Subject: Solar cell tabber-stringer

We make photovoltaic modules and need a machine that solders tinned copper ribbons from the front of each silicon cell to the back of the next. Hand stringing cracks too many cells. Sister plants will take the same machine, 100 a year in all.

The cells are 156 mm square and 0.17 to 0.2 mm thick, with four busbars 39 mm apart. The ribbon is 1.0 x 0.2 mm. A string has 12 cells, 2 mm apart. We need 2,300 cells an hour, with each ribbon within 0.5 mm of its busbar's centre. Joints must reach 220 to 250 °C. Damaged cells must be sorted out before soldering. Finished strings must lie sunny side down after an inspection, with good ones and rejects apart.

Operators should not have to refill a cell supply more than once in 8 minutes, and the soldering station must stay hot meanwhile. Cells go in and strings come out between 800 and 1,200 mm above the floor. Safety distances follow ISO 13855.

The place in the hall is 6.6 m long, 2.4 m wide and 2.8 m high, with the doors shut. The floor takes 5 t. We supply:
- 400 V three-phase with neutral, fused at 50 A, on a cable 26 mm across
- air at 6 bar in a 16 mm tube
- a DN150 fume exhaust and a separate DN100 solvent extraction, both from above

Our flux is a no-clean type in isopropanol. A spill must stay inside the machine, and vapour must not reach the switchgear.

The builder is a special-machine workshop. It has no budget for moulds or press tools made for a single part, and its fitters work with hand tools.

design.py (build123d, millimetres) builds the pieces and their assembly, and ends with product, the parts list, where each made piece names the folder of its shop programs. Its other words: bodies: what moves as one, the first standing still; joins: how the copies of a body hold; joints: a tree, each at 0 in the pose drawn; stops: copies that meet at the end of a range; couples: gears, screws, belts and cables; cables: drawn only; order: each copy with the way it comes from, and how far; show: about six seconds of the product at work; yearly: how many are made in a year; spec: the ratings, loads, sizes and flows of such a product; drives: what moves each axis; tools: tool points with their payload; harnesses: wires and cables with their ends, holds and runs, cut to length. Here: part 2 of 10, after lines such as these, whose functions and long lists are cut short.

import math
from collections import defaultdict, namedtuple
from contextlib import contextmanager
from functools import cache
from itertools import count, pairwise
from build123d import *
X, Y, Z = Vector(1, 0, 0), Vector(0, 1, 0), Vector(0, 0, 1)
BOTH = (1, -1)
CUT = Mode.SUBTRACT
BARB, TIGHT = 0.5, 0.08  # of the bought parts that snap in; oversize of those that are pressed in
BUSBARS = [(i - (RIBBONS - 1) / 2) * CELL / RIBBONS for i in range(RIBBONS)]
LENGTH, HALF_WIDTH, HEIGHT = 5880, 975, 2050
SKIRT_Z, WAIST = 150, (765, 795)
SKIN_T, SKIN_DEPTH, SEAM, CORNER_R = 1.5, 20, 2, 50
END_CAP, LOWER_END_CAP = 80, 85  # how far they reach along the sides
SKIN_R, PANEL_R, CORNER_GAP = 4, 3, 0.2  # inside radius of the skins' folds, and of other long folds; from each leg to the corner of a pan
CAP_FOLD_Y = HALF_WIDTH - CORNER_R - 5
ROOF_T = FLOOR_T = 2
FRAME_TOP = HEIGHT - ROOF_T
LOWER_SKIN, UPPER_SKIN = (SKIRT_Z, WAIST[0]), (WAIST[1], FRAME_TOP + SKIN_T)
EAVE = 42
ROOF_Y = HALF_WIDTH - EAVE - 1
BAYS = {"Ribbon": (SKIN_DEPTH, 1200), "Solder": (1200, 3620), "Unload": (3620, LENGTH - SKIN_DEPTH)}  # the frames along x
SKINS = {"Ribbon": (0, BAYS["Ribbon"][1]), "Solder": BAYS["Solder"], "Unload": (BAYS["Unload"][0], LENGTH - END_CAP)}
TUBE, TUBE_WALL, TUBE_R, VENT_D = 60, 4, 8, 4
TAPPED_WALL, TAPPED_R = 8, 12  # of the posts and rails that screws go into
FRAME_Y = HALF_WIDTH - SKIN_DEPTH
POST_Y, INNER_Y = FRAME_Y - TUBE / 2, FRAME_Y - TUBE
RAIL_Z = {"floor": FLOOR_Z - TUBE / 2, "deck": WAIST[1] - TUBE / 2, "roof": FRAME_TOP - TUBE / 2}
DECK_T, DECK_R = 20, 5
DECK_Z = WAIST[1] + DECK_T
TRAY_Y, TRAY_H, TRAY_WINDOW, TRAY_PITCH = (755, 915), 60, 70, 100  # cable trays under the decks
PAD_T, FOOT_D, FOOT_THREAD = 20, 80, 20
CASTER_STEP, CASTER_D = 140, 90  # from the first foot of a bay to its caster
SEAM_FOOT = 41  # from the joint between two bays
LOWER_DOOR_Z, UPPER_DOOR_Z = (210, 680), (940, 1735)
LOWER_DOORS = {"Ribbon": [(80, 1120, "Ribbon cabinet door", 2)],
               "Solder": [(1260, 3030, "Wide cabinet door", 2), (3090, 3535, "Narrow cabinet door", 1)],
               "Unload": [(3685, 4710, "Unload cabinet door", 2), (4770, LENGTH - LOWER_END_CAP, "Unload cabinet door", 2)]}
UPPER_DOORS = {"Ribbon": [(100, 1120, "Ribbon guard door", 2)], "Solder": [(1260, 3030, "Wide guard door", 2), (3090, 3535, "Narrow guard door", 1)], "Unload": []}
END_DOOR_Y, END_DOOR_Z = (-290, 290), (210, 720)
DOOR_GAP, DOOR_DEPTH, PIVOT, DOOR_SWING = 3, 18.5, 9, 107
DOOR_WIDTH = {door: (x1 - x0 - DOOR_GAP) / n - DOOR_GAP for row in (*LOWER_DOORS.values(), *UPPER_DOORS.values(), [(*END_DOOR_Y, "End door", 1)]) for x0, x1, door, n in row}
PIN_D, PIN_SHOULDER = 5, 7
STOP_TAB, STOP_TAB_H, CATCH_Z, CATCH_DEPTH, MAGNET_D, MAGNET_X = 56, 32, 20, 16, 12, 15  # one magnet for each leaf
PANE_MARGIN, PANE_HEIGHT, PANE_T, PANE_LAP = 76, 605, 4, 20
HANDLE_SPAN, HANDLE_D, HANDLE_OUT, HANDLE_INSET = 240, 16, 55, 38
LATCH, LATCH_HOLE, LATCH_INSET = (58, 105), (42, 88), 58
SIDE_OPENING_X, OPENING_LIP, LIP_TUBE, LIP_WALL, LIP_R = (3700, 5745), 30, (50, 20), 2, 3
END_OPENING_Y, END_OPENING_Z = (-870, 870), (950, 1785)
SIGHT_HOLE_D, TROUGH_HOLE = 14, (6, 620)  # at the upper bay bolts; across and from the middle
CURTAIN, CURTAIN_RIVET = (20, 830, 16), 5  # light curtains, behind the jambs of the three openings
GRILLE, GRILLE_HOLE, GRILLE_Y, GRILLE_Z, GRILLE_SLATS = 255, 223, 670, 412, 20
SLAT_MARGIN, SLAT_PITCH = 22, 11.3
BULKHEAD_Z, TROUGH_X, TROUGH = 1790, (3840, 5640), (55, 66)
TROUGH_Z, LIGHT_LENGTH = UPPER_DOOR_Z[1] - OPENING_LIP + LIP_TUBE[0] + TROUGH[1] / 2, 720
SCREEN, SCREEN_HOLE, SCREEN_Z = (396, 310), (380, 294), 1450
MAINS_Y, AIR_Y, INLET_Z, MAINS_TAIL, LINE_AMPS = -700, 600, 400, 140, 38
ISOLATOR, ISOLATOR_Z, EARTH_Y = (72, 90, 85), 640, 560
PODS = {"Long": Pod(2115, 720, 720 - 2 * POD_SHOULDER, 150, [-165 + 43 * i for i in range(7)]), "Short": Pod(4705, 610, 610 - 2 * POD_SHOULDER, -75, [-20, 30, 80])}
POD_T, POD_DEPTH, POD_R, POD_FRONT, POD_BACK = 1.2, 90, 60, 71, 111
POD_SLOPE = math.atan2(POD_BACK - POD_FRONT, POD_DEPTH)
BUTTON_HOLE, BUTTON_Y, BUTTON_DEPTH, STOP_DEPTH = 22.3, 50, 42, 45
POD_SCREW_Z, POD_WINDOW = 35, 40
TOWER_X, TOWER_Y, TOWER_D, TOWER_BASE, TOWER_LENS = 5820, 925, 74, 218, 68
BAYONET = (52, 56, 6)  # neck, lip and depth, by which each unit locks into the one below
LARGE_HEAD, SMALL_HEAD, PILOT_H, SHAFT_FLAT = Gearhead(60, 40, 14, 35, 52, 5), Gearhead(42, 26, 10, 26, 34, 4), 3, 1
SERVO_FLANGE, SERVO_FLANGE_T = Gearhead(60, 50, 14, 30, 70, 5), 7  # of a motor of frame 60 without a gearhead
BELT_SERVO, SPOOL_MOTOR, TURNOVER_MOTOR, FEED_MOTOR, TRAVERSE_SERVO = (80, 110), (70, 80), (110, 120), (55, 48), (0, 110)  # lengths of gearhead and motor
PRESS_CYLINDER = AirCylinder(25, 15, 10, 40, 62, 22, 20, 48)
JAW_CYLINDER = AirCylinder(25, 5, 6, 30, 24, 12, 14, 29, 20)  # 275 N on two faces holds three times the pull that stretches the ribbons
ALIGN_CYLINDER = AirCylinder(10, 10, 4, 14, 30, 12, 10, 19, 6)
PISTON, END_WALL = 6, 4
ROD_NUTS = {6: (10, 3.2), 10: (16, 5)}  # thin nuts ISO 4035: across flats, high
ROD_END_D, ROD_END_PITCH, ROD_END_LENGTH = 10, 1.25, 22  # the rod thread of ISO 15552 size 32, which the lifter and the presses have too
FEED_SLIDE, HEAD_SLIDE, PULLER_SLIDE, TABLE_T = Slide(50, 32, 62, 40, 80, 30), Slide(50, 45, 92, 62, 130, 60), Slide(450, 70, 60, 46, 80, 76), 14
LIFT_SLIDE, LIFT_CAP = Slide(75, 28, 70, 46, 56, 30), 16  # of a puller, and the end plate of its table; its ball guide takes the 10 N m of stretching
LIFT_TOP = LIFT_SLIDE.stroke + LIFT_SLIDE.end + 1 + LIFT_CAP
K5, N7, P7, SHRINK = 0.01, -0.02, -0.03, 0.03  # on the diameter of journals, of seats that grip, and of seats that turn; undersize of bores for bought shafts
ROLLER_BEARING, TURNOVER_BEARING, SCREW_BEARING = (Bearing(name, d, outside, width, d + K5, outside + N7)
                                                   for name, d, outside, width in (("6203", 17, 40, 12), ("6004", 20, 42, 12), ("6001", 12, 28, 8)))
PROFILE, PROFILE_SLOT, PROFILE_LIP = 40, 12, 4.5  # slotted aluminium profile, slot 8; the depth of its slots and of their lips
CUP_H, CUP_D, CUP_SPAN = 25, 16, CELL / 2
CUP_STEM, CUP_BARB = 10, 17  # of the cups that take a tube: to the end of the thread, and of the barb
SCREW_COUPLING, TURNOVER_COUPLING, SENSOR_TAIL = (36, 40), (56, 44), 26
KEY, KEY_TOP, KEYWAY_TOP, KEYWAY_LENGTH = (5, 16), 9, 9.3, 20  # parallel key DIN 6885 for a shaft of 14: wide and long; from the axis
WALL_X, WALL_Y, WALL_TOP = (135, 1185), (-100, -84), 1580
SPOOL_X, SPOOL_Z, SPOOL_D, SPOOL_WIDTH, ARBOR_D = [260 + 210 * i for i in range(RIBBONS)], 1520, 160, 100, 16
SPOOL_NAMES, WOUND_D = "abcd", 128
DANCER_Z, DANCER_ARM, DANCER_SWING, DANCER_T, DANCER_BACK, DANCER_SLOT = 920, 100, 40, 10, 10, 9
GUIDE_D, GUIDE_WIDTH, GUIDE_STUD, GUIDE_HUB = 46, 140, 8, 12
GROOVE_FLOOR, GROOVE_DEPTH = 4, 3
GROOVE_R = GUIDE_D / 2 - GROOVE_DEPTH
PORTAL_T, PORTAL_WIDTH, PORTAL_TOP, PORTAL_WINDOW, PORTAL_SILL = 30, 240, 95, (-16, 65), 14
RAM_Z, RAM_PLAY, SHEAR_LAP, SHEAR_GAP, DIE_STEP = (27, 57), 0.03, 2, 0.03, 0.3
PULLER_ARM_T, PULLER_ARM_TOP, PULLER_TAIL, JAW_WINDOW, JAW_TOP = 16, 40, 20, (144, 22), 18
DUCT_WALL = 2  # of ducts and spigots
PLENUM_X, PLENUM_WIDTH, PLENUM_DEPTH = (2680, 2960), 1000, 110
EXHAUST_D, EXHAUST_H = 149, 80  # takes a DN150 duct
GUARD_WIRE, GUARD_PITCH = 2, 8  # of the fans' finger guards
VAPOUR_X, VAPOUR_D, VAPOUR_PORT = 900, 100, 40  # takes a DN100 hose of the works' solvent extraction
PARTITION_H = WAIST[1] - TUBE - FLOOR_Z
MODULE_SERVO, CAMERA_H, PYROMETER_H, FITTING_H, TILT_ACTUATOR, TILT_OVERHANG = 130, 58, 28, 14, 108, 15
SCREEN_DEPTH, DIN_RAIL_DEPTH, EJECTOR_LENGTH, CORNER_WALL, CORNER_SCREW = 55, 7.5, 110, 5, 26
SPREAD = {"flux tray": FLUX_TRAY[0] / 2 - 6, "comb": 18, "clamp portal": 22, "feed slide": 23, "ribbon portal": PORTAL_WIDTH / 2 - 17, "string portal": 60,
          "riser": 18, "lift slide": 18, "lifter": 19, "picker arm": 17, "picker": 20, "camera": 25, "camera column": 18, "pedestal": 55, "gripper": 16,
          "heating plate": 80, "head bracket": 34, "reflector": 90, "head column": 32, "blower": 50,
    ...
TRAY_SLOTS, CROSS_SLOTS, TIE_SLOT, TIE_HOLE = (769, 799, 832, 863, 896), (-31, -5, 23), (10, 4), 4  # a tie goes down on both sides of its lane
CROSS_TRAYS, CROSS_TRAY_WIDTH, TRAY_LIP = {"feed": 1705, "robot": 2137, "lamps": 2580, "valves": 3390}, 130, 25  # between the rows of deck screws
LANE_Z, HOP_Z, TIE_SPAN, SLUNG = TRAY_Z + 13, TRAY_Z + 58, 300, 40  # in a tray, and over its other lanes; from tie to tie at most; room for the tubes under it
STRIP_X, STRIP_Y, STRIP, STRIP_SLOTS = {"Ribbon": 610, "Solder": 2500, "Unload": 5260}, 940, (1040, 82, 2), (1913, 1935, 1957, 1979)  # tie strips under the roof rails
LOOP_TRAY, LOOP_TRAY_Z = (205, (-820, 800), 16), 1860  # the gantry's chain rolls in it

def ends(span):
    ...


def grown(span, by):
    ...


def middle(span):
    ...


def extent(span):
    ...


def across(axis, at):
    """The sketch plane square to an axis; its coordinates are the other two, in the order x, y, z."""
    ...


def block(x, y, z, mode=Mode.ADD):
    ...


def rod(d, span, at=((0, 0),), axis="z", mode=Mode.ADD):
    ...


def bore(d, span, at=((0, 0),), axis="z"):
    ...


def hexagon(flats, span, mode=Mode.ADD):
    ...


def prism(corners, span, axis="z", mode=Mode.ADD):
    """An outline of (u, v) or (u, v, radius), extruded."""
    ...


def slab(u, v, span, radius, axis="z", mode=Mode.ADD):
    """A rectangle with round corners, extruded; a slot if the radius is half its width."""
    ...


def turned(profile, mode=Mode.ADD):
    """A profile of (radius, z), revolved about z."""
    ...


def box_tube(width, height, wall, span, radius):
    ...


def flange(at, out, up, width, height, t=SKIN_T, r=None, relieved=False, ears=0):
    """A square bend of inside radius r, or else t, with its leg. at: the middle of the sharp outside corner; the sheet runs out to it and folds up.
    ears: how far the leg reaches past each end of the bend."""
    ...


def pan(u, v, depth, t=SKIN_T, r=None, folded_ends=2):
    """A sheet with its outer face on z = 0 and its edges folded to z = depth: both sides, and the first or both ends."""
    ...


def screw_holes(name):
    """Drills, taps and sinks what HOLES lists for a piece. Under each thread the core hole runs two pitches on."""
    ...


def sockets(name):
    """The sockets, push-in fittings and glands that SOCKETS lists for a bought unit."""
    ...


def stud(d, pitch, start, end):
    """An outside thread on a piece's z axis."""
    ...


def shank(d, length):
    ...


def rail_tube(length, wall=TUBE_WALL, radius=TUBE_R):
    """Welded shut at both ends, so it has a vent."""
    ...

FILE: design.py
def make_mullion():
    # Backs the skin between the guard doors of the soldering bay
    with BuildPart() as piece:
        rail_tube(RAIL_Z["roof"] - RAIL_Z["deck"] - TUBE)
        screw_holes("Mullion")
    return piece.part


def make_ribbon_long_rail():
    with BuildPart() as piece:
        rail_tube(extent(BAYS["Ribbon"]) - 2 * TUBE)
    return piece.part


def make_solder_long_rail():
    with BuildPart() as piece:
        rail_tube(extent(BAYS["Solder"]) - 2 * TUBE)
    return piece.part


def make_unload_long_rail():
    with BuildPart() as piece:
        rail_tube(extent(BAYS["Unload"]) - 2 * TUBE)
    return piece.part


def make_cross_rail():
    with BuildPart() as piece:
        rail_tube(2 * INNER_Y)
    return piece.part


def make_floor_rail():
    # Carries the backplates
    with BuildPart() as piece:
        rail_tube(2 * INNER_Y, TAPPED_WALL, TAPPED_R)
        screw_holes("Floor rail")
    return piece.part


def make_gantry_rail():
    with BuildPart() as piece:
        rail_tube(2 * INNER_Y)
        screw_holes("Gantry rail")
    return piece.part


def make_drive_rail():
    # Carries the traverse screw
    with BuildPart() as piece:
        rail_tube(2 * INNER_Y, TAPPED_WALL, TAPPED_R)
        screw_holes("Drive rail")
    return piece.part


def make_deck_rail():
    with BuildPart() as piece:
        rail_tube(2 * INNER_Y, TAPPED_WALL, TAPPED_R)
        screw_holes("Deck rail")
    return piece.part


def make_roof_rail():
    with BuildPart() as piece:
        rail_tube(2 * INNER_Y, TAPPED_WALL, TAPPED_R)
        screw_holes("Roof rail")
    return piece.part


def make_opening_rail():
    # Sill and head of the rebate round a side opening
    with BuildPart() as piece:
        box_tube(LIP_TUBE[1], LIP_TUBE[0], LIP_WALL, extent(BAYS["Unload"]) - 2 * TUBE, LIP_R)
    return piece.part


def make_opening_jamb():
    with BuildPart() as piece:
        box_tube(*LIP_TUBE, LIP_WALL, extent(UPPER_DOOR_Z) - 2 * OPENING_LIP, LIP_R)
        screw_holes("Opening jamb")
    return piece.part


def make_foot_pad():
    with BuildPart() as piece:
        slab(2 * SEAM_FOOT - 2, TUBE, (-PAD_T, 0), 12)
        screw_holes("Foot pad")
    return piece.part


def make_long_foot_pad():
    # For a foot and a caster
    with BuildPart() as piece:
        slab(grown((0, CASTER_STEP), SEAM_FOOT - 1), TUBE, (-PAD_T, 0), 12)
        screw_holes("Long foot pad")
    return piece.part


def make_levelling_foot():
    with BuildPart() as piece:
        floor = SKIRT_Z - PAD_T
        turned([(0, -45), (FOOT_THREAD / 2, -45), (FOOT_THREAD / 2, floor - 28), (16, floor - 26), (FOOT_D / 2, floor - 8), (FOOT_D / 2, floor), (0, floor)])
        hexagon(24, (floor - 46, floor - 35))
        hexagon(30, (floor - 72, floor - 55))
    return piece.part


def make_caster():
    # Clear of the floor once the feet are set; wheel and swivel are drawn in one
    with BuildPart() as piece:
        trail, axle = 20, 66
        rod(FOOT_THREAD, (1 - PAD_T, 0))
        rod(58, (0, 14))
        prism([(-28, 14), (30, 14), (trail + 16, axle + 14, 10), (trail - 14, axle + 14, 10)], 54, "y")
        block(200, 46, (19, 100), CUT)
        rod(14, 60, [(trail, axle)], "y")
        rod(CASTER_D, 40, [(trail, axle)], "y")
        fillet([e for e in piece.edges().filter_by(GeomType.CIRCLE) if abs(e.radius - CASTER_D / 2) < 0.01], 6)
    return piece.part


def deck(bay):
    """Ground plate, tapped at its corners for lifting eyes."""
    slab(extent(BAYS[bay]) - 2, 2 * INNER_Y - 4, (-DECK_T, 0), DECK_R)


def make_ribbon_deck():
    with BuildPart() as piece:
        deck("Ribbon")
        screw_holes("Ribbon deck")
    return piece.part


def make_solder_deck():
    with BuildPart() as piece:
        deck("Solder")
        screw_holes("Solder deck")
    return piece.part


def make_unload_deck():
    with BuildPart() as piece:
        deck("Unload")
        screw_holes("Unload deck")
    return piece.part


def tray_length(bay):
    return extent(BAYS[bay]) - 2 * TUBE - 4


def tray_windows(length):
    """From the middle of a tray."""
    n = int((length - TRAY_PITCH + 4) / TRAY_PITCH / 2)
    return [TRAY_PITCH * i for i in range(-n, n + 1)]


def tray_openings(length, width, slots):
    """Cables drop through the windows, and are tied to the rungs between them."""
    with BuildSketch() as openings:
        with Locations(*[(x, 0) for x in tray_windows(length)]):
            RectangleRounded(TRAY_WINDOW, width - 24, 6)
        with Locations(*[(x, y) for x in rungs(length) for y in slots]):
            SlotOverall(*TIE_SLOT)
    extrude(openings.sketch, amount=SKIN_T, mode=CUT)


def cable_tray(bay):
    """Its high side is welded under the long rail; cables come in over the low one."""
    length, width = tray_length(bay), extent(TRAY_Y)
    block(length, width - 2 * (PANEL_R + SKIN_T), (0, SKIN_T))
    for s, lip in zip(BOTH, (TRAY_H, TRAY_LIP)):
        flange((0, s * width / 2, 0), s * Y, Z, length, lip, r=PANEL_R)
    tray_openings(length, width, [y - middle(TRAY_Y) for y in TRAY_SLOTS])


def make_ribbon_cable_tray():
    with BuildPart() as piece:
        cable_tray("Ribbon")
    return piece.part


def make_solder_cable_tray():
    with BuildPart() as piece:
        cable_tray("Solder")
    return piece.part


def make_unload_cable_tray():
    with BuildPart() as piece:
        cable_tray("Unload")
    return piece.part


def make_cross_tray():
    # Its folded ends are spot-welded to the long trays of the soldering bay
    with BuildPart() as piece:
        pan(2 * TRAY_Y[0], CROSS_TRAY_WIDTH, TRAY_LIP, r=PANEL_R)
        tray_openings(2 * TRAY_Y[0], CROSS_TRAY_WIDTH, [-x for x in CROSS_SLOTS])
    return piece.part


def make_loop_tray():
    # A channel whose back, at x = 0, is stitch-welded to the side of a rail
    with BuildPart() as piece:
        width, length, lip = LOOP_TRAY
        block(grown((-width, 0), -PANEL_R - SKIN_T), length, (0, SKIN_T))
        flange((0, middle(length), 0), X, Z, extent(length), RAIL_Z["roof"] - LOOP_TRAY_Z, r=PANEL_R)
        flange((-width, middle(length), 0), -X, Z, extent(length), lip, r=PANEL_R)
        screw_holes("Loop tray")
    return piece.part


def make_tie_strip():
    # Hangs under a roof rail, behind the skin
    with BuildPart() as piece:
        length, height, t = STRIP
        block(length, (-height, 0), (-t, 0))
        with BuildSketch() as slots:
            with Locations(*[(0, z - FRAME_TOP + TUBE) for z in STRIP_SLOTS]):
                with GridLocations(TRAY_PITCH, 0, length // TRAY_PITCH + 1, 1):
                    SlotOverall(*TIE_SLOT)
        extrude(slots.sketch, amount=-t, mode=CUT)
    return piece.part


def door_stop_x(x0, x1, leaves):
    """Behind the free edges of an opening's doors."""
    return (x0 + x1) / 2 if leaves == 2 else x0 + STOP_TAB / 2 + 1


def catch_places(bay):
    """The foot of each tab that carries a door catch, from the middle of the bay, and the way out."""
    sides = [(Vector(door_stop_x(x0, x1, leaves) - middle(BAYS[bay]), s * FRAME_Y), s * Y) for x0, x1, _, leaves in LOWER_DOORS[bay] for s in BOTH]
    return sides + [(Vector(extent(BAYS[bay]) / 2, door_stop_x(*END_DOOR_Y, 1)), X)] * (bay == "Unload")


def floor_pan(bay):
    """Cabinet floor; its upturned tabs carry the door catches."""
    block(extent(BAYS[bay]) - 2 * TUBE - 4, 2 * (FRAME_Y - 10), (0, FLOOR_T))
    for foot, out in catch_places(bay):
        with Locations(Plane(foot, x_dir=out)):
            block((-2 * TUBE, -2 * FLOOR_T), STOP_TAB, (0, FLOOR_T))
        flange(foot, out, Z, STOP_TAB, STOP_TAB_H, FLOOR_T)


def make_ribbon_floor():
    # Its end is folded up as a wall between the flux and the switchgear; air passes only toward the flux, along the cable trays
    with BuildPart() as piece:
        floor_pan("Ribbon")
        end = extent(BAYS["Ribbon"]) / 2 - TUBE - 2
        block((end - PANEL_R - FLOOR_T, end), 2 * FRAME_Y, (0, FLOOR_T), CUT)
        flange((end, 0, 0), X, Z, 2 * (INNER_Y + TUBE_R), PARTITION_H, FLOOR_T, PANEL_R)
        for s in BOTH:
            block((end - FLOOR_T, end), (s * (TRAY_Y[0] - 5), s * FRAME_Y), (PARTITION_H - TRAY_H - SLUNG, PARTITION_H), CUT)
        screw_holes("Ribbon floor")
    return piece.part


def make_solder_floor():
    with BuildPart() as piece:
        floor_pan("Solder")
        screw_holes("Solder floor")
    return piece.part


def make_unload_floor():
    with BuildPart() as piece:
        floor_pan("Unload")
        screw_holes("Unload floor")
    return piece.part


# ---- Skins: outer face on z = 0, y up from the lower edge
def opening(u, v, jambs=2):
    """A cut-out with its sill, its head and its first or both jambs folded in."""
    block(u, v, (-SKIN_T, 0), CUT)
    sill = grown(u, -SKIN_T if jambs == 2 else -SEAM)
    for s, edge in zip(BOTH, ends(v)):
        flange((middle(u), edge, 0), s * Y, -Z, extent(sill), SKIN_DEPTH, r=SKIN_R, relieved=True)
    for s, edge in zip(BOTH, ends(u)[:jambs]):
        flange((edge, middle(v), 0), s * X, -Z, extent(v) - 2 * SKIN_DEPTH, SKIN_DEPTH, r=SKIN_R, relieved=True)


def eave(width, top):
    """The top fold runs on, and hangs on the roof rail."""
    block(width, (top - SKIN_T, top), (-EAVE, -SKIN_DEPTH))


@cache
def side_skin(bay, upper):
    """The front skin, with its origin at the middle of its lower edge. The last cabinet door has the edge of the end cap for its jamb."""
    skin, doors, holes = (UPPER_SKIN, UPPER_DOOR_Z, UPPER_DOORS[bay] or [SIDE_OPENING_X]) if upper else (LOWER_SKIN, LOWER_DOOR_Z, LOWER_DOORS[bay])
    centre, half, cap = middle(SKINS[bay]), (extent(SKINS[bay]) - SEAM) / 2, LENGTH - LOWER_END_CAP
    with BuildPart() as panel:
        if holes[-1][1] == cap:
            pan((-half, cap - SEAM - centre), (0, extent(skin)), -SKIN_DEPTH, r=SKIN_R, folded_ends=1)
        else:
            pan(2 * half, (0, extent(skin)), -SKIN_DEPTH, r=SKIN_R)
        for x0, x1, *_ in holes:
            opening((x0 - centre, x1 - centre), tuple(z - skin[0] for z in doors), 1 if x1 == cap else 2)
        if upper:
            eave(grown((SKIN_DEPTH * (bay == "Ribbon") - half, half), -SKIN_T - CORNER_GAP), extent(skin))
        if upper and UPPER_DOORS[bay]:  # between posts and mullion its bottom fold runs on over the deck rail
            first, last = grown(BAYS[bay], -TUBE / 2)
            for a, b in pairwise([first, *[(left[1] + right[0]) / 2 for left, right in pairwise(holes)], last]):
                block(grown((a - centre, b - centre), -TUBE), (0, SKIN_T), (-EAVE, -SKIN_DEPTH))
    return panel.part


def make_ribbon_lower_skin_front():
    with BuildPart() as piece:
        add(side_skin("Ribbon", upper=False))
        screw_holes("Ribbon lower skin front")
    return piece.part


def make_ribbon_lower_skin_rear():
    with BuildPart() as piece:
        mirror(side_skin("Ribbon", upper=False), Plane.YZ)
        screw_holes("Ribbon lower skin rear")
    return piece.part


def make_ribbon_upper_skin_front():
    with BuildPart() as piece:
        add(side_skin("Ribbon", upper=True))
        screw_holes("Ribbon upper skin front")
    return piece.part


def make_ribbon_upper_skin_rear():
    with BuildPart() as piece:
        mirror(side_skin("Ribbon", upper=True), Plane.YZ)
        screw_holes("Ribbon upper skin rear")
    return piece.part


def make_solder_lower_skin_front():
    with BuildPart() as piece:
        add(side_skin("Solder", upper=False))
        screw_holes("Solder lower skin front")
    return piece.part


def make_solder_lower_skin_rear():
    with BuildPart() as piece:
        mirror(side_skin("Solder", upper=False), Plane.YZ)
        screw_holes("Solder lower skin rear")
    return piece.part


def make_solder_upper_skin_front():
    with BuildPart() as piece:
        add(side_skin("Solder", upper=True))
        screw_holes("Solder upper skin front")
    return piece.part


def make_solder_upper_skin_rear():
    with BuildPart() as piece:
        mirror(side_skin("Solder", upper=True), Plane.YZ)
        screw_holes("Solder upper skin rear")
    return piece.part


def make_unload_lower_skin_front():
    with BuildPart() as piece:
        add(side_skin("Unload", upper=False))
        screw_holes("Unload lower skin front")
    return piece.part


def make_unload_lower_skin_rear():
    with BuildPart() as piece:
        mirror(side_skin("Unload", upper=False), Plane.YZ)
        screw_holes("Unload lower skin rear")
    return piece.part


def make_unload_upper_skin_front():
    with BuildPart() as piece:
        add(side_skin("Unload", upper=True))
        screw_holes("Unload upper skin front")
    return piece.part


def make_unload_upper_skin_rear():
    with BuildPart() as piece:
        mirror(side_skin("Unload", upper=True), Plane.YZ)
        screw_holes("Unload upper skin rear")
    return piece.part


def end_cap(height, reach):
    """Wraps round both corners of the unloading end."""
    out, inner = HALF_WIDTH, HALF_WIDTH - SKIN_T
    prism([(-out, -reach), (-out, 0, CORNER_R), (out, 0, CORNER_R), (out, -reach),
           (inner, -reach), (inner, -SKIN_T, CORNER_R - SKIN_T), (-inner, -SKIN_T, CORNER_R - SKIN_T), (-inner, -reach)], (0, height), "y")
    for s, edge in ((-1, 0), (1, height)):
        flange((0, edge, 0), s * Y, -Z, 2 * CAP_FOLD_Y, SKIN_DEPTH, r=SKIN_R, relieved=True)


def make_lower_end_cap():
    with BuildPart() as piece:
        end_cap(extent(LOWER_SKIN), LOWER_END_CAP)
        opening(END_DOOR_Y, tuple(z - SKIRT_Z for z in END_DOOR_Z))
        with Locations(*[(s * GRILLE_Y, GRILLE_Z - SKIRT_Z) for s in BOTH]):
            block(GRILLE_HOLE, GRILLE_HOLE, (-SKIN_T, 0), CUT)
        screw_holes("Lower end cap")
    return piece.part


def make_upper_end_cap():
    with BuildPart() as piece:
        end_cap(extent(UPPER_SKIN), END_CAP - SEAM / 2)
        eave(2 * CAP_FOLD_Y, extent(UPPER_SKIN))
        opening(END_OPENING_Y, tuple(z - WAIST[1] for z in END_OPENING_Z))
    return piece.part


def make_corner_filler():
    # Closes the ledge of the waist groove round an end post
    with BuildPart() as piece:
        reach, post = TUBE / 2 + SKIN_DEPTH - SKIN_T, TUBE / 2
        prism([(-post + SEAM, reach), (reach, reach, CORNER_R - SKIN_T), (reach, -3), (post, -3), (post, post, TUBE_R), (-post + SEAM, post)], SKIN_T)
    return piece.part


def make_inlet_panel():
    # Lower skin of the ribbon end, where mains and air come in
    with BuildPart() as piece:
        pan(2 * FRAME_Y - SEAM, (0, extent(LOWER_SKIN)), -SKIN_DEPTH, r=SKIN_R)
        with Locations((-MAINS_Y, ISOLATOR_Z - SKIRT_Z)):
            block(*ISOLATOR[:2], (-SKIN_T, 0), CUT)
        screw_holes("Inlet panel")
    return piece.part


def make_screen_panel():
    # Upper skin of the ribbon end
    with BuildPart() as piece:
        pan(2 * FRAME_Y - SEAM, (0, extent(UPPER_SKIN)), -SKIN_DEPTH, r=SKIN_R)
        eave(2 * ROOF_Y, extent(UPPER_SKIN))
        with Locations((0, SCREEN_Z - WAIST[1])):
            block(*SCREEN_HOLE, (-SKIN_T, 0), CUT)
        screw_holes("Screen panel")
    return piece.part


def make_bulkhead():
    # Keeps the fumes under the roof of the soldering bay
    with BuildPart() as piece:
        pan(2 * INNER_Y, (0, FRAME_TOP - TUBE - BULKHEAD_Z), -40, r=PANEL_R)
    return piece.part


def make_light_trough():
    # Cable trough over the rear opening, with the work light on its face
    with BuildPart() as piece:
        deep, high = TROUGH
        block(extent(TROUGH_X), high - 2 * (PANEL_R + SKIN_T), (-SKIN_T, 0))
        for s in BOTH:
            flange((0, s * high / 2, 0), s * Y, -Z, extent(TROUGH_X), deep, r=PANEL_R)
            slab((s * (extent(TROUGH_X) / 2 - 100), s * (extent(TROUGH_X) / 2 - 35)), 30, (-SKIN_T, 0), 15, mode=CUT)
        bore(TROUGH_HOLE[0], (-SKIN_T, 0), [(s * TROUGH_HOLE[1], -high / 4) for s in BOTH])
        screw_holes("Light trough")
    return piece.part


def make_ribbon_roof():
    with BuildPart() as piece:
        half = extent(SKINS["Ribbon"]) / 2
        block((EAVE + 1 - half, half - 1), 2 * ROOF_Y, (0, ROOF_T))
        bore(VAPOUR_D + 0.1, (0, ROOF_T), [(VAPOUR_X - middle(SKINS["Ribbon"]), 0)])
        screw_holes("Ribbon roof")
    return piece.part


def make_solder_roof():
    with BuildPart() as piece:
        block(extent(SKINS["Solder"]) - SEAM, 2 * ROOF_Y, (0, ROOF_T))
        bore(EXHAUST_D - 2 * DUCT_WALL, (0, ROOF_T), [(middle(PLENUM_X) - middle(SKINS["Solder"]), 0)])
        screw_holes("Solder roof")
    return piece.part


def make_unload_roof():
    with BuildPart() as piece:
        half, side, notch = extent(SKINS["Unload"]) / 2, HALF_WIDTH - 2, CAP_FOLD_Y + 1
        end = half + END_CAP - 2
        rear = [(1 - half, ROOF_Y), (half, ROOF_Y), (half, side), (end, side, CORNER_R - 2), (end, notch), (end + 1 - EAVE, notch)]
        prism([(u, -v, *r) for u, v, *r in rear] + rear[::-1], (0, ROOF_T))
        screw_holes("Unload roof")
    return piece.part


# ---- Doors: x from the hinged edge, outer face on z = 0; turned over, one serves on the other hand
def cabinet_door(width, opening_z):
    pan((0, width), extent(opening_z) - 2 * DOOR_GAP, -DOOR_DEPTH)
    with Locations((width - LATCH_INSET, 0)):
        block(*LATCH_HOLE, (-SKIN_T, 0), CUT)


def guard_door(width):
    pan((0, width), extent(UPPER_DOOR_Z) - 2 * DOOR_GAP, -DOOR_DEPTH)
    slab((PANE_MARGIN, width - PANE_MARGIN), PANE_HEIGHT, (-SKIN_T, 0), 2, mode=CUT)


def pane(width):
    slab(width - 2 * (PANE_MARGIN - PANE_LAP), PANE_HEIGHT + 2 * PANE_LAP, (-PANE_T, 0), 5)


def make_ribbon_cabinet_door():
    with BuildPart() as piece:
        cabinet_door(DOOR_WIDTH["Ribbon cabinet door"], LOWER_DOOR_Z)
        screw_holes("Ribbon cabinet door")
    return piece.part


def make_wide_cabinet_door():
    with BuildPart() as piece:
        cabinet_door(DOOR_WIDTH["Wide cabinet door"], LOWER_DOOR_Z)
        screw_holes("Wide cabinet door")
    return piece.part


def make_narrow_cabinet_door():
    with BuildPart() as piece:
        cabinet_door(DOOR_WIDTH["Narrow cabinet door"], LOWER_DOOR_Z)
        screw_holes("Narrow cabinet door")
    return piece.part


def make_unload_cabinet_door():
    with BuildPart() as piece:
        cabinet_door(DOOR_WIDTH["Unload cabinet door"], LOWER_DOOR_Z)
        screw_holes("Unload cabinet door")
    return piece.part


def make_end_door():
    with BuildPart() as piece:
        cabinet_door(DOOR_WIDTH["End door"], END_DOOR_Z)
        screw_holes("End door")
    return piece.part


def make_ribbon_guard_door():
    with BuildPart() as piece:
        guard_door(DOOR_WIDTH["Ribbon guard door"])
        screw_holes("Ribbon guard door")
    return piece.part


def make_wide_guard_door():
    with BuildPart() as piece:
        guard_door(DOOR_WIDTH["Wide guard door"])
        screw_holes("Wide guard door")
    return piece.part


def make_narrow_guard_door():
    with BuildPart() as piece:
        guard_door(DOOR_WIDTH["Narrow guard door"])
        screw_holes("Narrow guard door")
    return piece.part


def make_ribbon_pane():
    with BuildPart() as piece:
        pane(DOOR_WIDTH["Ribbon guard door"])
    return piece.part


def make_wide_pane():
    with BuildPart() as piece:
        pane(DOOR_WIDTH["Wide guard door"])
    return piece.part


def make_narrow_pane():
    with BuildPart() as piece:
        pane(DOOR_WIDTH["Narrow guard door"])
    return piece.part


def make_hinge_pin():
    # Its shoulder carries the door
    # Pushed home with pliers from inside the door's pan, while the door is held open in its frame; levered out by its head
    with BuildPart() as piece:
        r, shoulder = (PIN_SHOULDER + TIGHT) / 2, SKIN_T + DOOR_GAP - 0.05
        turned([(0, -2), (5, -2), (5, 0), (r, 0), (r, shoulder), (PIN_D / 2, shoulder), (PIN_D / 2, 10), (PIN_D / 2 - 1, 11), (0, 11)])
    return piece.part


def make_flush_latch():
    with BuildPart() as piece:
        slab(*LATCH, (0, 4), 4)
        chamfer(piece.edges().group_by(Axis.Z)[-1], 2)
        block(*LATCH_HOLE, (-16, 0))
        slab(24, 66, (-13, 4), 3, mode=CUT)
    return piece.part


def make_bow_handle():
    with BuildPart() as piece:
        with BuildLine(Plane.YZ) as path:
            FilletPolyline((-HANDLE_SPAN / 2, 0), (-HANDLE_SPAN / 2, HANDLE_OUT), (HANDLE_SPAN / 2, HANDLE_OUT), (HANDLE_SPAN / 2, 0), radius=28)
        with BuildSketch():
            with Locations((0, -HANDLE_SPAN / 2)):
                Circle(HANDLE_D / 2)
        sweep(path=path.line)
        rod(HANDLE_D + 8, (0, 4), [(0, s * HANDLE_SPAN / 2) for s in BOTH])
        screw_holes("Bow handle")
    return piece.part


def make_door_interlock():
    # Hangs behind the head of a guard opening; its magnets hold the leaves shut
    with BuildPart() as piece:
        back = -SKIN_DEPTH - CATCH_DEPTH
        prism([(10, back), (10, -5), (0, -5), (0, -SKIN_DEPTH), (-26, -SKIN_DEPTH), (-26, back)], STOP_TAB, "x")
        rod(MAGNET_D, (-SKIN_DEPTH, -SKIN_T), [(s * MAGNET_X, -17) for s in BOTH])
        screw_holes("Door interlock")
        sockets("Door interlock")
    return piece.part


def make_door_catch():
    # Snaps into a tab of the floor from behind; its magnets hold the cabinet doors shut
    with BuildPart() as piece:
        slab(STOP_TAB - 4, MAGNET_D + 8, (-CATCH_DEPTH, 0), 3)
        rod(MAGNET_D, (0, FLOOR_T + SKIN_DEPTH - SKIN_T), [(s * MAGNET_X, 0) for s in BOTH])
        with Locations(*[(s * MAGNET_X, 0, FLOOR_T + 0.05) for s in BOTH]):
            Cone(MAGNET_D / 2 + BARB, MAGNET_D / 2, 4, align=(Align.CENTER, Align.CENTER, Align.MIN))
        sockets("Door catch")
    return piece.part


# ---- Button pods: y out from the skin, z up from the underside
def pod_slope(length):
    prism([(0, POD_BACK), (POD_DEPTH, POD_FRONT), (POD_DEPTH, POD_BACK + 10), (0, POD_BACK + 10)], length, "x", CUT)


def pod_front(pod):
    """The wall, with the well and its two cheeks folded from its top edge. That edge slopes toward the front, and is cut square to the sheet."""
    half, t, under, cheek = pod.length / 2, POD_T, POD_FRONT - POD_T, (POD_T, POD_DEPTH - 14)
    block(pod.well - 4 * t, (t, POD_DEPTH - 2 * t), (under, POD_FRONT))
    for s in BOTH:
        flange((s * pod.well / 2, middle(cheek), under), s * X, Z, extent(cheek), POD_BACK - under, t)
    pod_slope(pod.length)
    with BuildPart(mode=Mode.PRIVATE) as room:
        prism([(-half, 0), (-half, POD_DEPTH, POD_R), (half, POD_DEPTH, POD_R), (half, 0)], (0, POD_BACK))
        pod_slope(pod.length)
    thicken(room.faces().filter_by(lambda face: abs(face.normal_at().Z) < 0.01 and face.center().Y > 1), -t)
    flange((0, POD_DEPTH, POD_FRONT), Z, -Y, pod.well - 4 * t, POD_DEPTH - t, t, relieved=True)
    bore(BUTTON_HOLE, (under, POD_FRONT), [(-x, BUTTON_Y) for x in (pod.stop, *pod.buttons)])


def pod_shoulder(pod):
    """The sloping top at the right end, with its fold. It lies within the wall."""
    t, r, span, stretch = POD_T, POD_R - POD_T, (pod.well / 2, pod.length / 2 - POD_T), 1 / math.cos(POD_SLOPE)
    top = Plane((0, 0, POD_BACK), x_dir=X, z_dir=(0, math.sin(POD_SLOPE), math.cos(POD_SLOPE)))
    tip = [top.from_local_coords((0, (POD_DEPTH - t) * stretch, w)) for w in (0, -t)]
    with BuildPart(mode=Mode.PRIVATE) as shoulder:
        prism([(0, POD_FRONT), (0, POD_BACK, 2 * t), *[(p.Y, p.Z) for p in tip], (t, POD_BACK - t * (math.tan(POD_SLOPE) + stretch), t), (t, POD_FRONT)], span, "x")
        with BuildSketch(top):
            with Locations((span[1] - r, (POD_DEPTH - POD_R) * stretch)):
                Rectangle(2 * r, 2 * r, align=Align.MIN)
                Ellipse(r, r * stretch, mode=CUT)
        extrude(amount=2 * t, both=True, mode=CUT)
    return shoulder.part


def pod_back(pod):
    """Screwed to the skin; floor and shoulders are folded from it. The buttons are clamped and wired through its window."""
    t, inner, shoulder = POD_T, pod.length / 2 - POD_T, pod_shoulder(pod)
    block(2 * inner, (0, t), (t, POD_BACK - 5 * t))
    block(pod.well - 2 * t, (0, t), (t, POD_BACK - t))
    add(shoulder)
    mirror(shoulder, Plane.YZ)
    flange((0, 0, 0), -Z, Y, pod.well - 4 * t, POD_DEPTH - t, t, relieved=True)
    prism([(inner, 2 * t), (inner, POD_DEPTH - t, POD_R - t), (-inner, POD_DEPTH - t, POD_R - t), (-inner, 2 * t)], (0, t))
    slab(pod.well - POD_WINDOW, grown((POD_SCREW_Z,) * 2, POD_WINDOW / 2), (0, t), 8, "y", CUT)


def make_long_pod_front():
    with BuildPart() as piece:
        pod_front(PODS["Long"])
    return piece.part


def make_long_pod_back():
    with BuildPart() as piece:
        pod_back(PODS["Long"])
        screw_holes("Long pod back")
    return piece.part


def make_short_pod_front():
    with BuildPart() as piece:
        pod_front(PODS["Short"])
    return piece.part


def make_short_pod_back():
    with BuildPart() as piece:
        pod_back(PODS["Short"])
        screw_holes("Short pod back")
    return piece.part


def make_stop_button():
    # Like the push buttons, the isolator and the breakers, it is drawn in one with its knob
    with BuildPart() as piece:
        turned([(0, -STOP_DEPTH), (BUTTON_HOLE / 2, -STOP_DEPTH), (BUTTON_HOLE / 2, 0), (15, 0), (15, 16), (14, 18), (17, 28), (20, 30), (20, 35), (14, 38), (0, 39)])
    return piece.part


def make_push_button():
    with BuildPart() as piece:
        turned([(0, -BUTTON_DEPTH), (BUTTON_HOLE / 2, -BUTTON_DEPTH), (BUTTON_HOLE / 2, 0), (15, 0), (15, 9), (13.5, 12), (11.5, 12), (11.5, 14), (0, 14)])
    return piece.part


# ---- Fittings of the outside
def bayonet(z, play=0, mode=Mode.ADD):
    neck, lip, depth = BAYONET
    rod(neck + play, (z - depth, z), mode=mode)
    rod(lip + play, (z - depth - play, z - depth / 2), mode=mode)


def make_tower_base():
    # Foot, stem and buzzer
    with BuildPart() as piece:
        r = TOWER_D / 2
        turned([(5, -12), (8, -12), (8, 0), (35, 0), (35, 8), (24, 12), (24, 44), (12.5, 44), (12.5, 90), (28, 94), (31, 98), (31, 114), (r, 118), (r, TOWER_BASE), (0, TOWER_BASE), (0, 90), (5, 90)])
        bayonet(TOWER_BASE, 0.4, CUT)
    return piece.part


def tower_lens(top=0):
    r = TOWER_D / 2
    turned([(0, 0), (r - 1.5, 0), (r - 1.5, 3), (r, 3), (r, TOWER_LENS - 1 - top), (r - 1 - top, TOWER_LENS), (0, TOWER_LENS)])
    bayonet(0)
    if not top:
        bayonet(TOWER_LENS, 0.4, CUT)


def make_green_lamp_unit():
    with BuildPart() as piece:
        tower_lens()
    return piece.part


def make_amber_lamp_unit():
    with BuildPart() as piece:
        tower_lens()
    return piece.part


def make_red_lamp_unit():
    with BuildPart() as piece:
        tower_lens(top=6)
    return piece.part


def snap_in_body(width, height, depth):
    """Fills a cut-out in a skin, and catches behind it on two sides."""
    block(width, height, (-depth, 0))
    for s in BOTH:
        prism([(s * width / 2, -12), (s * (width / 2 + BARB), -SKIN_T - 0.05), (s * width / 2, -SKIN_T - 0.05)], height / 2, "y")


def finger_guard(d, z):
    """Rings on a cross, over a fan's throat."""
    with BuildSketch(across("z", z)) as wires:
        for ring in range(d - 2 * GUARD_PITCH + 2 * GUARD_WIRE, d // 3, -2 * GUARD_PITCH):
            Circle(ring / 2)
            Circle(ring / 2 - GUARD_WIRE, mode=CUT)
        for angle in (0, 90):
            Rectangle(d + 4, 2 * GUARD_WIRE, rotation=angle)
    extrude(wires.sketch, amount=GUARD_WIRE)


def make_filter_fan():
    with BuildPart() as piece:
        slab(GRILLE, GRILLE, (0, 8), 4)
        for v in (SLAT_MARGIN - GRILLE / 2 + SLAT_PITCH * i for i in range(GRILLE_SLATS)):
            prism([(v, 8), (v + 7, 8), (v + 10.5, 1), (v + 7, 1)], GRILLE - 14, "x", CUT)
        block(30, (-GRILLE / 2, 8 - GRILLE / 2), (4, 8), CUT)
        snap_in_body(GRILLE_HOLE, GRILLE_HOLE, 35)
        rod(172, (-95, -35))
        bore(160, (-95, -45))
        rod(70, (-95, -45))
        finger_guard(160, -95)
    return piece.part

def make_work_light():
    with BuildPart() as piece:
        slab(LIGHT_LENGTH, 26, (0, 18), 4)
        slab(LIGHT_LENGTH + 40, 20, (0, 2), 4)
        screw_holes("Work light")
        sockets("Work light")
    return piece.part


def make_light_curtain():
    # Emitter and receiver look alike; they stand on z = 0, and look sideways from the jambs and straight out from the end posts
    with BuildPart() as piece:
        width, length, depth = CURTAIN
        slab(width, (0, depth), length, 2, "y")
        rod(CURTAIN_RIVET + TIGHT, (-TUBE_WALL - 2, 0), [(0, s * SPREAD["light curtain"]) for s in BOTH])
        sockets("Light curtain")
    return piece.part


def make_touch_screen():
    with BuildPart() as piece:
        slab(*SCREEN, (0, 5), 6)
        block(304, 228, (4, 5), CUT)
        snap_in_body(*SCREEN_HOLE, SCREEN_DEPTH)
    return piece.part


# ---- Bought drives: the mounting face lies on z = 0, the output points to +z; their insides are left undrawn
def gearmotor(head, lengths):
    gear, motor = lengths
    rod(head.pilot, (0, PILOT_H))
    if gear:
        rod(head.size, (-0.2 * gear, 0))
        rod(head.size - 2, (-0.65 * gear, -0.2 * gear))
        slab(head.size, head.size, (-gear, -0.65 * gear), 5)
    slab(head.size - 4, head.size - 4, (-gear - motor, -gear), 9)
    for cap in ((-gear - 0.2 * motor, -gear), (-gear - motor, -gear - 0.75 * motor)):
        slab(head.size - 2 * bool(gear), head.size - 2 * bool(gear), cap, 4)
    bore(head.shaft + 0.1, (-12, PILOT_H))
    bore(head.shaft + 6.1, (-20.05, -11.95))


def output_shaft(head, keyed=False):
    turned([(0, -20), (head.shaft / 2 + 3, -20), (head.shaft / 2 + 3, -12), (head.shaft / 2, -12), (head.shaft / 2, head.reach - 0.5), (head.shaft / 2 - 0.5, head.reach), (0, head.reach)])
    if keyed:
        slab(KEY[0], (head.reach - 1 - KEY[1], head.reach - 1), (0, KEY_TOP), KEY[0] / 2, "x")
    else:
        block((head.shaft / 2 - SHAFT_FLAT, head.shaft), head.shaft, (12, head.reach), CUT)


def make_belt_servo():
    with BuildPart() as piece:
        gearmotor(LARGE_HEAD, BELT_SERVO)
        screw_holes("Belt servo")
        sockets("Belt servo")
    return piece.part


def make_belt_servo_shaft():
    with BuildPart() as piece:
        output_shaft(LARGE_HEAD, keyed=True)
    return piece.part


def make_spool_motor():
    with BuildPart() as piece:
        gearmotor(LARGE_HEAD, SPOOL_MOTOR)
        screw_holes("Spool motor")
        sockets("Spool motor")
    return piece.part


def make_spool_motor_shaft():
    with BuildPart() as piece:
        output_shaft(LARGE_HEAD)
    return piece.part


def make_turnover_motor():
    with BuildPart() as piece:
        gearmotor(LARGE_HEAD, TURNOVER_MOTOR)
        screw_holes("Turnover motor")
        sockets("Turnover motor")
    return piece.part


def make_turnover_motor_shaft():
    with BuildPart() as piece:
        output_shaft(LARGE_HEAD)
    return piece.part


def make_feed_motor():
    with BuildPart() as piece:
        gearmotor(SMALL_HEAD, FEED_MOTOR)
        screw_holes("Feed motor")
        sockets("Feed motor")
    return piece.part


def make_feed_motor_shaft():
    with BuildPart() as piece:
        output_shaft(SMALL_HEAD)
    return piece.part


def make_traverse_servo():
    with BuildPart() as piece:
        gearmotor(SERVO_FLANGE, TRAVERSE_SERVO)
        with PolarLocations(SERVO_FLANGE.circle / 2, 4, 45):
            block((-5, 10), 30, (-sum(TRAVERSE_SERVO), -SERVO_FLANGE_T), CUT)
        screw_holes("Traverse servo")
        sockets("Traverse servo")
    return piece.part


def make_traverse_servo_shaft():
    with BuildPart() as piece:
        output_shaft(SERVO_FLANGE)
    return piece.part


def cylinder_body(c, depth=None):
    slab(c.body, depth or c.body, (-c.length, 0), c.body / 2 if c.body < 20 else 5)
    if c.nose:
        rod(c.nose, (0, c.nose_length))
    bore(c.bore, (-END_WALL - PISTON - c.stroke, -END_WALL))
    bore(c.rod + 0.1, (-END_WALL, c.nose_length))


def piston_rod(c):
    """Drawn retracted."""
    rod(c.bore - 0.1, (-END_WALL - PISTON - c.stroke, -END_WALL - c.stroke))
    rod(c.rod, (-END_WALL - c.stroke, c.tip))


def rod_end(c):
    """Turned down to its thread."""
    turned([(r, c.tip - z) for r, z in ((ROD_END_D / 2, 0), (ROD_END_D / 2, ROD_END_LENGTH), (c.rod, ROD_END_LENGTH), (c.rod, 0))], CUT)


def rod_nut(c, face):
    """Locks the rod's thread against the tool."""
    flats, high = ROD_NUTS[c.rod]
    hexagon(flats, (face - high, face))


def nose_thread(c, pitch):
    return stud(c.nose, pitch, 0, c.nose_length)


def rod_thread(c, pitch=ROD_END_PITCH, length=ROD_END_LENGTH):
    return stud(min(c.rod, ROD_END_D), pitch, c.tip - length, c.tip)


def make_press_cylinder():
    with BuildPart() as piece:
        cylinder_body(PRESS_CYLINDER)
        sockets("Press cylinder")
    return piece.part


def make_press_cylinder_rod():
    with BuildPart() as piece:
        piston_rod(PRESS_CYLINDER)
        rod_nut(PRESS_CYLINDER, PORTAL_TOP - RAM_Z[1])
    return piece.part


def make_jaw_cylinder():
    with BuildPart() as piece:
        cylinder_body(JAW_CYLINDER)
        sockets("Jaw cylinder")
    return piece.part


def make_jaw_cylinder_rod():
    with BuildPart() as piece:
        piston_rod(JAW_CYLINDER)
        rod_nut(JAW_CYLINDER, PULLER_ARM_TOP - JAW_TOP)
    return piece.part


def make_align_cylinder():
    with BuildPart() as piece:
        cylinder_body(ALIGN_CYLINDER)
        sockets("Align cylinder")
    return piece.part


def make_align_cylinder_rod():
    with BuildPart() as piece:
        piston_rod(ALIGN_CYLINDER)
    return piece.part


def slide_base(s):
    top, run = s.height - TABLE_T - 0.05, (-s.runner / 2, s.stroke + s.runner / 2)
    block((-s.end, s.stroke + s.end), s.width, (0, top))
    block(run, s.width / 3, (top - 5, top), CUT)
    block(run, s.width / 2, (top - 11, top - 5), CUT)


def slide_table(s):
    under = s.height - TABLE_T
    slab(s.table, s.width, (under, s.height), 2)
    block(s.runner, s.width / 3 - 0.1, (under - 6, under))
    block(s.runner, s.width / 2 - 0.1, (under - 11, under - 5.1))


def make_feed_slide():
    with BuildPart() as piece:
        slide_base(FEED_SLIDE)
        screw_holes("Feed slide")
        sockets("Feed slide")
    return piece.part


def make_feed_slide_table():
    with BuildPart() as piece:
        slide_table(FEED_SLIDE)
        screw_holes("Feed slide table")
    return piece.part


def make_head_slide():
    with BuildPart() as piece:
        slide_base(HEAD_SLIDE)
        screw_holes("Head slide")
        sockets("Head slide")
    return piece.part


def make_head_slide_table():
    with BuildPart() as piece:
        slide_table(HEAD_SLIDE)
        screw_holes("Head slide table")
    return piece.part


def make_lift_slide():
    with BuildPart() as piece:
        slide_base(LIFT_SLIDE)
        screw_holes("Lift slide")
        sockets("Lift slide")
    return piece.part


def make_lift_slide_table():
    with BuildPart() as piece:
        s = LIFT_SLIDE
        slide_table(s)
        block((0, LIFT_TOP), s.width, (s.height - TABLE_T, s.height))
        block((LIFT_TOP - LIFT_CAP, LIFT_TOP), s.width, (2, s.height))
        screw_holes("Lift slide table")
    return piece.part


def make_linear_module():
    # With its servo in line
    with BuildPart() as piece:
        slide_base(PULLER_SLIDE)
        end = PULLER_SLIDE.stroke + PULLER_SLIDE.end
        slab(50, (2, 50), (end, end + 40), 3, "x")
        slab(60, (1, 61), (end + 40, end + MODULE_SERVO), 7, "x")
        screw_holes("Linear module")
        sockets("Linear module")
    return piece.part


def make_linear_module_carriage():
    with BuildPart() as piece:
        slide_table(PULLER_SLIDE)
        screw_holes("Linear module carriage")
    return piece.part


def race(b):
    return b.bore + 0.32 * (b.outside - b.bore)


def inner_ring(b):
    rod(race(b), (0, b.width))
    bore(b.bore, (0, b.width))


def outer_ring(b):
    r, inner = b.outside / 2, race(b) / 2 + 0.05
    turned([(inner, 0), (r - 0.3, 0), (r, 0.3), (r, b.width - 0.3), (r - 0.3, b.width), (inner, b.width)])


def make_inner_ring_6203():
    with BuildPart() as piece:
        inner_ring(ROLLER_BEARING)
    return piece.part


def make_outer_ring_6203():
    with BuildPart() as piece:
        outer_ring(ROLLER_BEARING)
    return piece.part


def make_inner_ring_6004():
    with BuildPart() as piece:
        inner_ring(TURNOVER_BEARING)
    return piece.part


def make_outer_ring_6004():
    with BuildPart() as piece:
        outer_ring(TURNOVER_BEARING)
    return piece.part


def make_inner_ring_6001():
    with BuildPart() as piece:
        inner_ring(SCREW_BEARING)
    return piece.part


def make_outer_ring_6001():
    with BuildPart() as piece:
        outer_ring(SCREW_BEARING)
    return piece.part


def coupling(d, length, driven):
    rod(d - 8, length)
    for hub in ((-length / 2, -6), 6, (6, length / 2)):
        rod(d, hub)
    bore(LARGE_HEAD.shaft, (-length / 2, 0))
    bore(driven, (0, length / 2))


def make_turnover_coupling():
    with BuildPart() as piece:
        coupling(*TURNOVER_COUPLING, TURNOVER_BEARING.bore)
    return piece.part


def make_screw_coupling():
    with BuildPart() as piece:
        coupling(*SCREW_COUPLING, SCREW_BEARING.bore)
    return piece.part


def make_proximity_switch():
    with BuildPart() as piece:
        rod(8, (-15, SENSOR_TAIL))
        hexagon(13, (0, 4))
    return piece.part


def cup_profile():
    r = CUP_D / 2
    return [(2.5, 0), (5, 0), (5, 7), (r - 1, 7), (r, 14), (r - 1.5, 19), (r, CUP_H), (r - 1, CUP_H), (1, 18)]


def make_suction_cup():
    with BuildPart() as piece:
        turned([(1, -5), (2.5, -5), *cup_profile()])
    return piece.part


def make_barbed_cup():
    with BuildPart() as piece:
        turned([(1, -CUP_BARB), (1.25, -CUP_BARB), (1.7, 3 - CUP_BARB), (1.35, 3 - CUP_BARB), (1.35, -CUP_STEM), (2.5, -CUP_STEM), *cup_profile()])
    return piece.part


def make_hose_fitting():
    with BuildPart() as piece:
        turned([(1.2, -8), (2.5, -8), (2.5, 0), (6, 0), (6, FITTING_H), (1.2, FITTING_H)])
    return piece.part


def profile_section():
    with BuildSketch() as section:
        RectangleRounded(PROFILE, PROFILE, 3)
        Circle(3.4, mode=CUT)
        with PolarLocations(PROFILE / 2, 4):
            half = [(0, 4.1), (-PROFILE_LIP, 4.1), (-PROFILE_LIP, 8), (-9.5, 8), (-PROFILE_SLOT, 5.5)]
            Polygon(*half, *[(u, -v) for u, v in reversed(half)], align=None, mode=CUT)
    return section.sketch


PROFILE_SECTION = profile_section()


def slotted_profile(length):
    extrude(PROFILE_SECTION, amount=length / 2, both=True)


# ---- What the bought units are called
BELT_DRIVE = "servo motor 400 W 230 V with planetary gearhead 60, 20:1, keyed shaft"
SPOOL_DRIVE = "stepper motor 57, 48 V 4 A, with planetary gearhead 60, 3:1"
TURNOVER_DRIVE = "stepper motor 60, 48 V 5 A, with absolute encoder, brake and planetary gearhead 60, 10:1"
FEED_DRIVE = "stepper motor 42, 48 V 2 A, with planetary gearhead 40, 5:1"
TRAVERSE_DRIVE = "servo motor 400 W 230 V, frame 60"
PULLER_DRIVE = "linear actuator 60, stroke 450, lead 20, with servo motor 200 W 230 V and limit switches"
LIFTER_DRIVE = "electric cylinder 50, stroke 100, with servo motor 100 W 230 V and brake"
PICKER_DRIVE = "pneumatic lift and turn actuator 40, stroke 25, 180 degrees, with pilot check valve and four position switches"
PRESS_DRIVE = "air cylinder 25 x 15, nose M22x1.5, with rod nut, pilot check valve and two position switches"
JAW_DRIVE = "short-stroke cylinder 25 x 5, single-acting, nose M12x1, with rod nut and position switch"
ALIGN_DRIVE = "pin cylinder 10 x 10, single-acting, nose M12x1, with position switch"
PULLER_LIFT_DRIVE = "air slide table cylinder 20 x 75, ball guide for 60 N m of roll, with pilot check valve and two position switches"
FEED_SLIDE_DRIVE = "air slide table cylinder 16 x 50 with two position switches"
HEAD_DRIVE = "air slide table cylinder 25 x 50 with pilot check valve and two position switches"
GANTRY_LIFT_DRIVE = "electric cylinder ISO 15552 32 x 250, lead 5, with parallel servo motor 100 W 230 V and brake"
TILT_DRIVE = "pneumatic vane actuator 30, 90 degrees, with adapter"
BALL_SCREW = "ball screw 20 x 20 with flanged nut"
LINEAR_GUIDE = "linear guide 15, rail 450 with block"
ROBOT = "four-axis SCARA robot, reach 400, 3 kg, with servo motors 230 V"


# ---- Ribbon supply
def dancer_pivot(spool_x):
    return Vector(spool_x - DANCER_BACK, WALL_Y[1], DANCER_Z)


def dancer_switch(spool_x):
    """On the back of the wall, where the raised arm passes."""
    u, v = polar(DANCER_ARM / 2, DANCER_SWING / 4)
    return dancer_pivot(spool_x) + Vector(u, -extent(WALL_Y), v)


def make_spool_wall():
    # Carries spools, dancers and flux tray; the tail of each dancer's stud runs in a curved slot
    with BuildPart() as piece:
        t, top = extent(WALL_Y), WALL_TOP - DECK_Z
        left, right = WALL_X
        prism([(left, 0), (right, 0), (right, top - 200, 20), (right - 200, top, 20), (left, top, 20)], t, "y")
        for window in ((left + 80, left + 420), (left + 500, right - 210)):
            slab(window, (260, 560), t, 30, "y", CUT)
        bore(LARGE_HEAD.pilot, t, [(x, SPOOL_Z - DECK_Z) for x in SPOOL_X], "y")
        with BuildLine(mode=Mode.PRIVATE) as swing:
            sweep_angle = DANCER_SWING - math.degrees((DANCER_SLOT - GUIDE_STUD - 0.1) / DANCER_ARM)
            CenterArc((0, 0), DANCER_ARM, -sweep_angle / 2, sweep_angle)
        with BuildSketch(Plane.XZ):
            with Locations(*[(dancer_pivot(x).X, DANCER_Z - DECK_Z) for x in SPOOL_X]):
                SlotArc(swing.edge(), DANCER_SLOT)
        extrude(amount=t, both=True, mode=CUT)
        screw_holes("Spool wall")
    return piece.part


def make_spool_arbor():
    # Shrunk on the gearhead's shaft; the spool sits on z = 0
    with BuildPart() as piece:
        hub, r, end = SPOOL_WIDTH / 2 + WALL_Y[1] + 1, ARBOR_D / 2, SPOOL_WIDTH + 20
        turned([(0, hub), (14, hub), (15, hub + 1), (15, -5), (19.5, -5), (19.5, 0), (r, 0), (r, end - 1.5), (r - 1.5, end), (0, end)])
        bore(LARGE_HEAD.shaft - SHRINK, (hub, hub + 21))
    return piece.part


def make_spool_nut():
    # Knurled; clamps the spool against the arbor's flange
    with BuildPart() as piece:
        turned([(ARBOR_D / 2, 0), (18, 0), (18, 5), (23, 5), (24, 6), (24, 15), (23, 16), (ARBOR_D / 2, 16)])
    return piece.part


def make_ribbon_spool():
    with BuildPart() as piece:
        r, wound, hole, w = SPOOL_D / 2, WOUND_D / 2, ARBOR_D / 2 + 0.1, SPOOL_WIDTH
        turned([(hole, 0), (r, 0), (r, 8), (wound, 8), (wound, w - 8), (r, w - 8), (r, w), (hole, w)])
    return piece.part


def make_dancer_arm():
    with BuildPart() as piece:
        slab((-10, DANCER_ARM + 10), 20, DANCER_T, 10)
        bore(8, DANCER_T)
        screw_holes("Dancer arm")
    return piece.part


def make_shoulder_screw():
    with BuildPart() as piece:
        turned([*shank(6, 11), (3, 0), (3.97, 0), (3.97, DANCER_T + 0.2), (6.5, DANCER_T + 0.2), (6.5, DANCER_T + 5.7), (0, DANCER_T + 5.7)])
        hexagon(4, (DANCER_T + 2.5, DANCER_T + 6), CUT)
    return piece.part


def make_guide_roller():
    # It turns on ball bearings, but is drawn in one with its stud
    with BuildPart() as piece:
        r, hub, centre, floor = GUIDE_D / 2, GUIDE_HUB / 2, -WALL_Y[1], GROOVE_FLOOR / 2
        near, far = grown((centre, centre), GUIDE_WIDTH / 2)
        groove = ((r, -floor - GROOVE_DEPTH), (GROOVE_R, -floor), (GROOVE_R, floor), (r, floor + GROOVE_DEPTH))
        grooves = [(radius, centre + y + v) for y in BUSBARS for radius, v in groove]
        turned([(0, -2 * GUIDE_STUD), (GUIDE_STUD / 2, -2 * GUIDE_STUD), (GUIDE_STUD / 2, 0), (hub, 0), (hub, near), (r, near), *grooves, (r, far), (0, far)])
    return piece.part
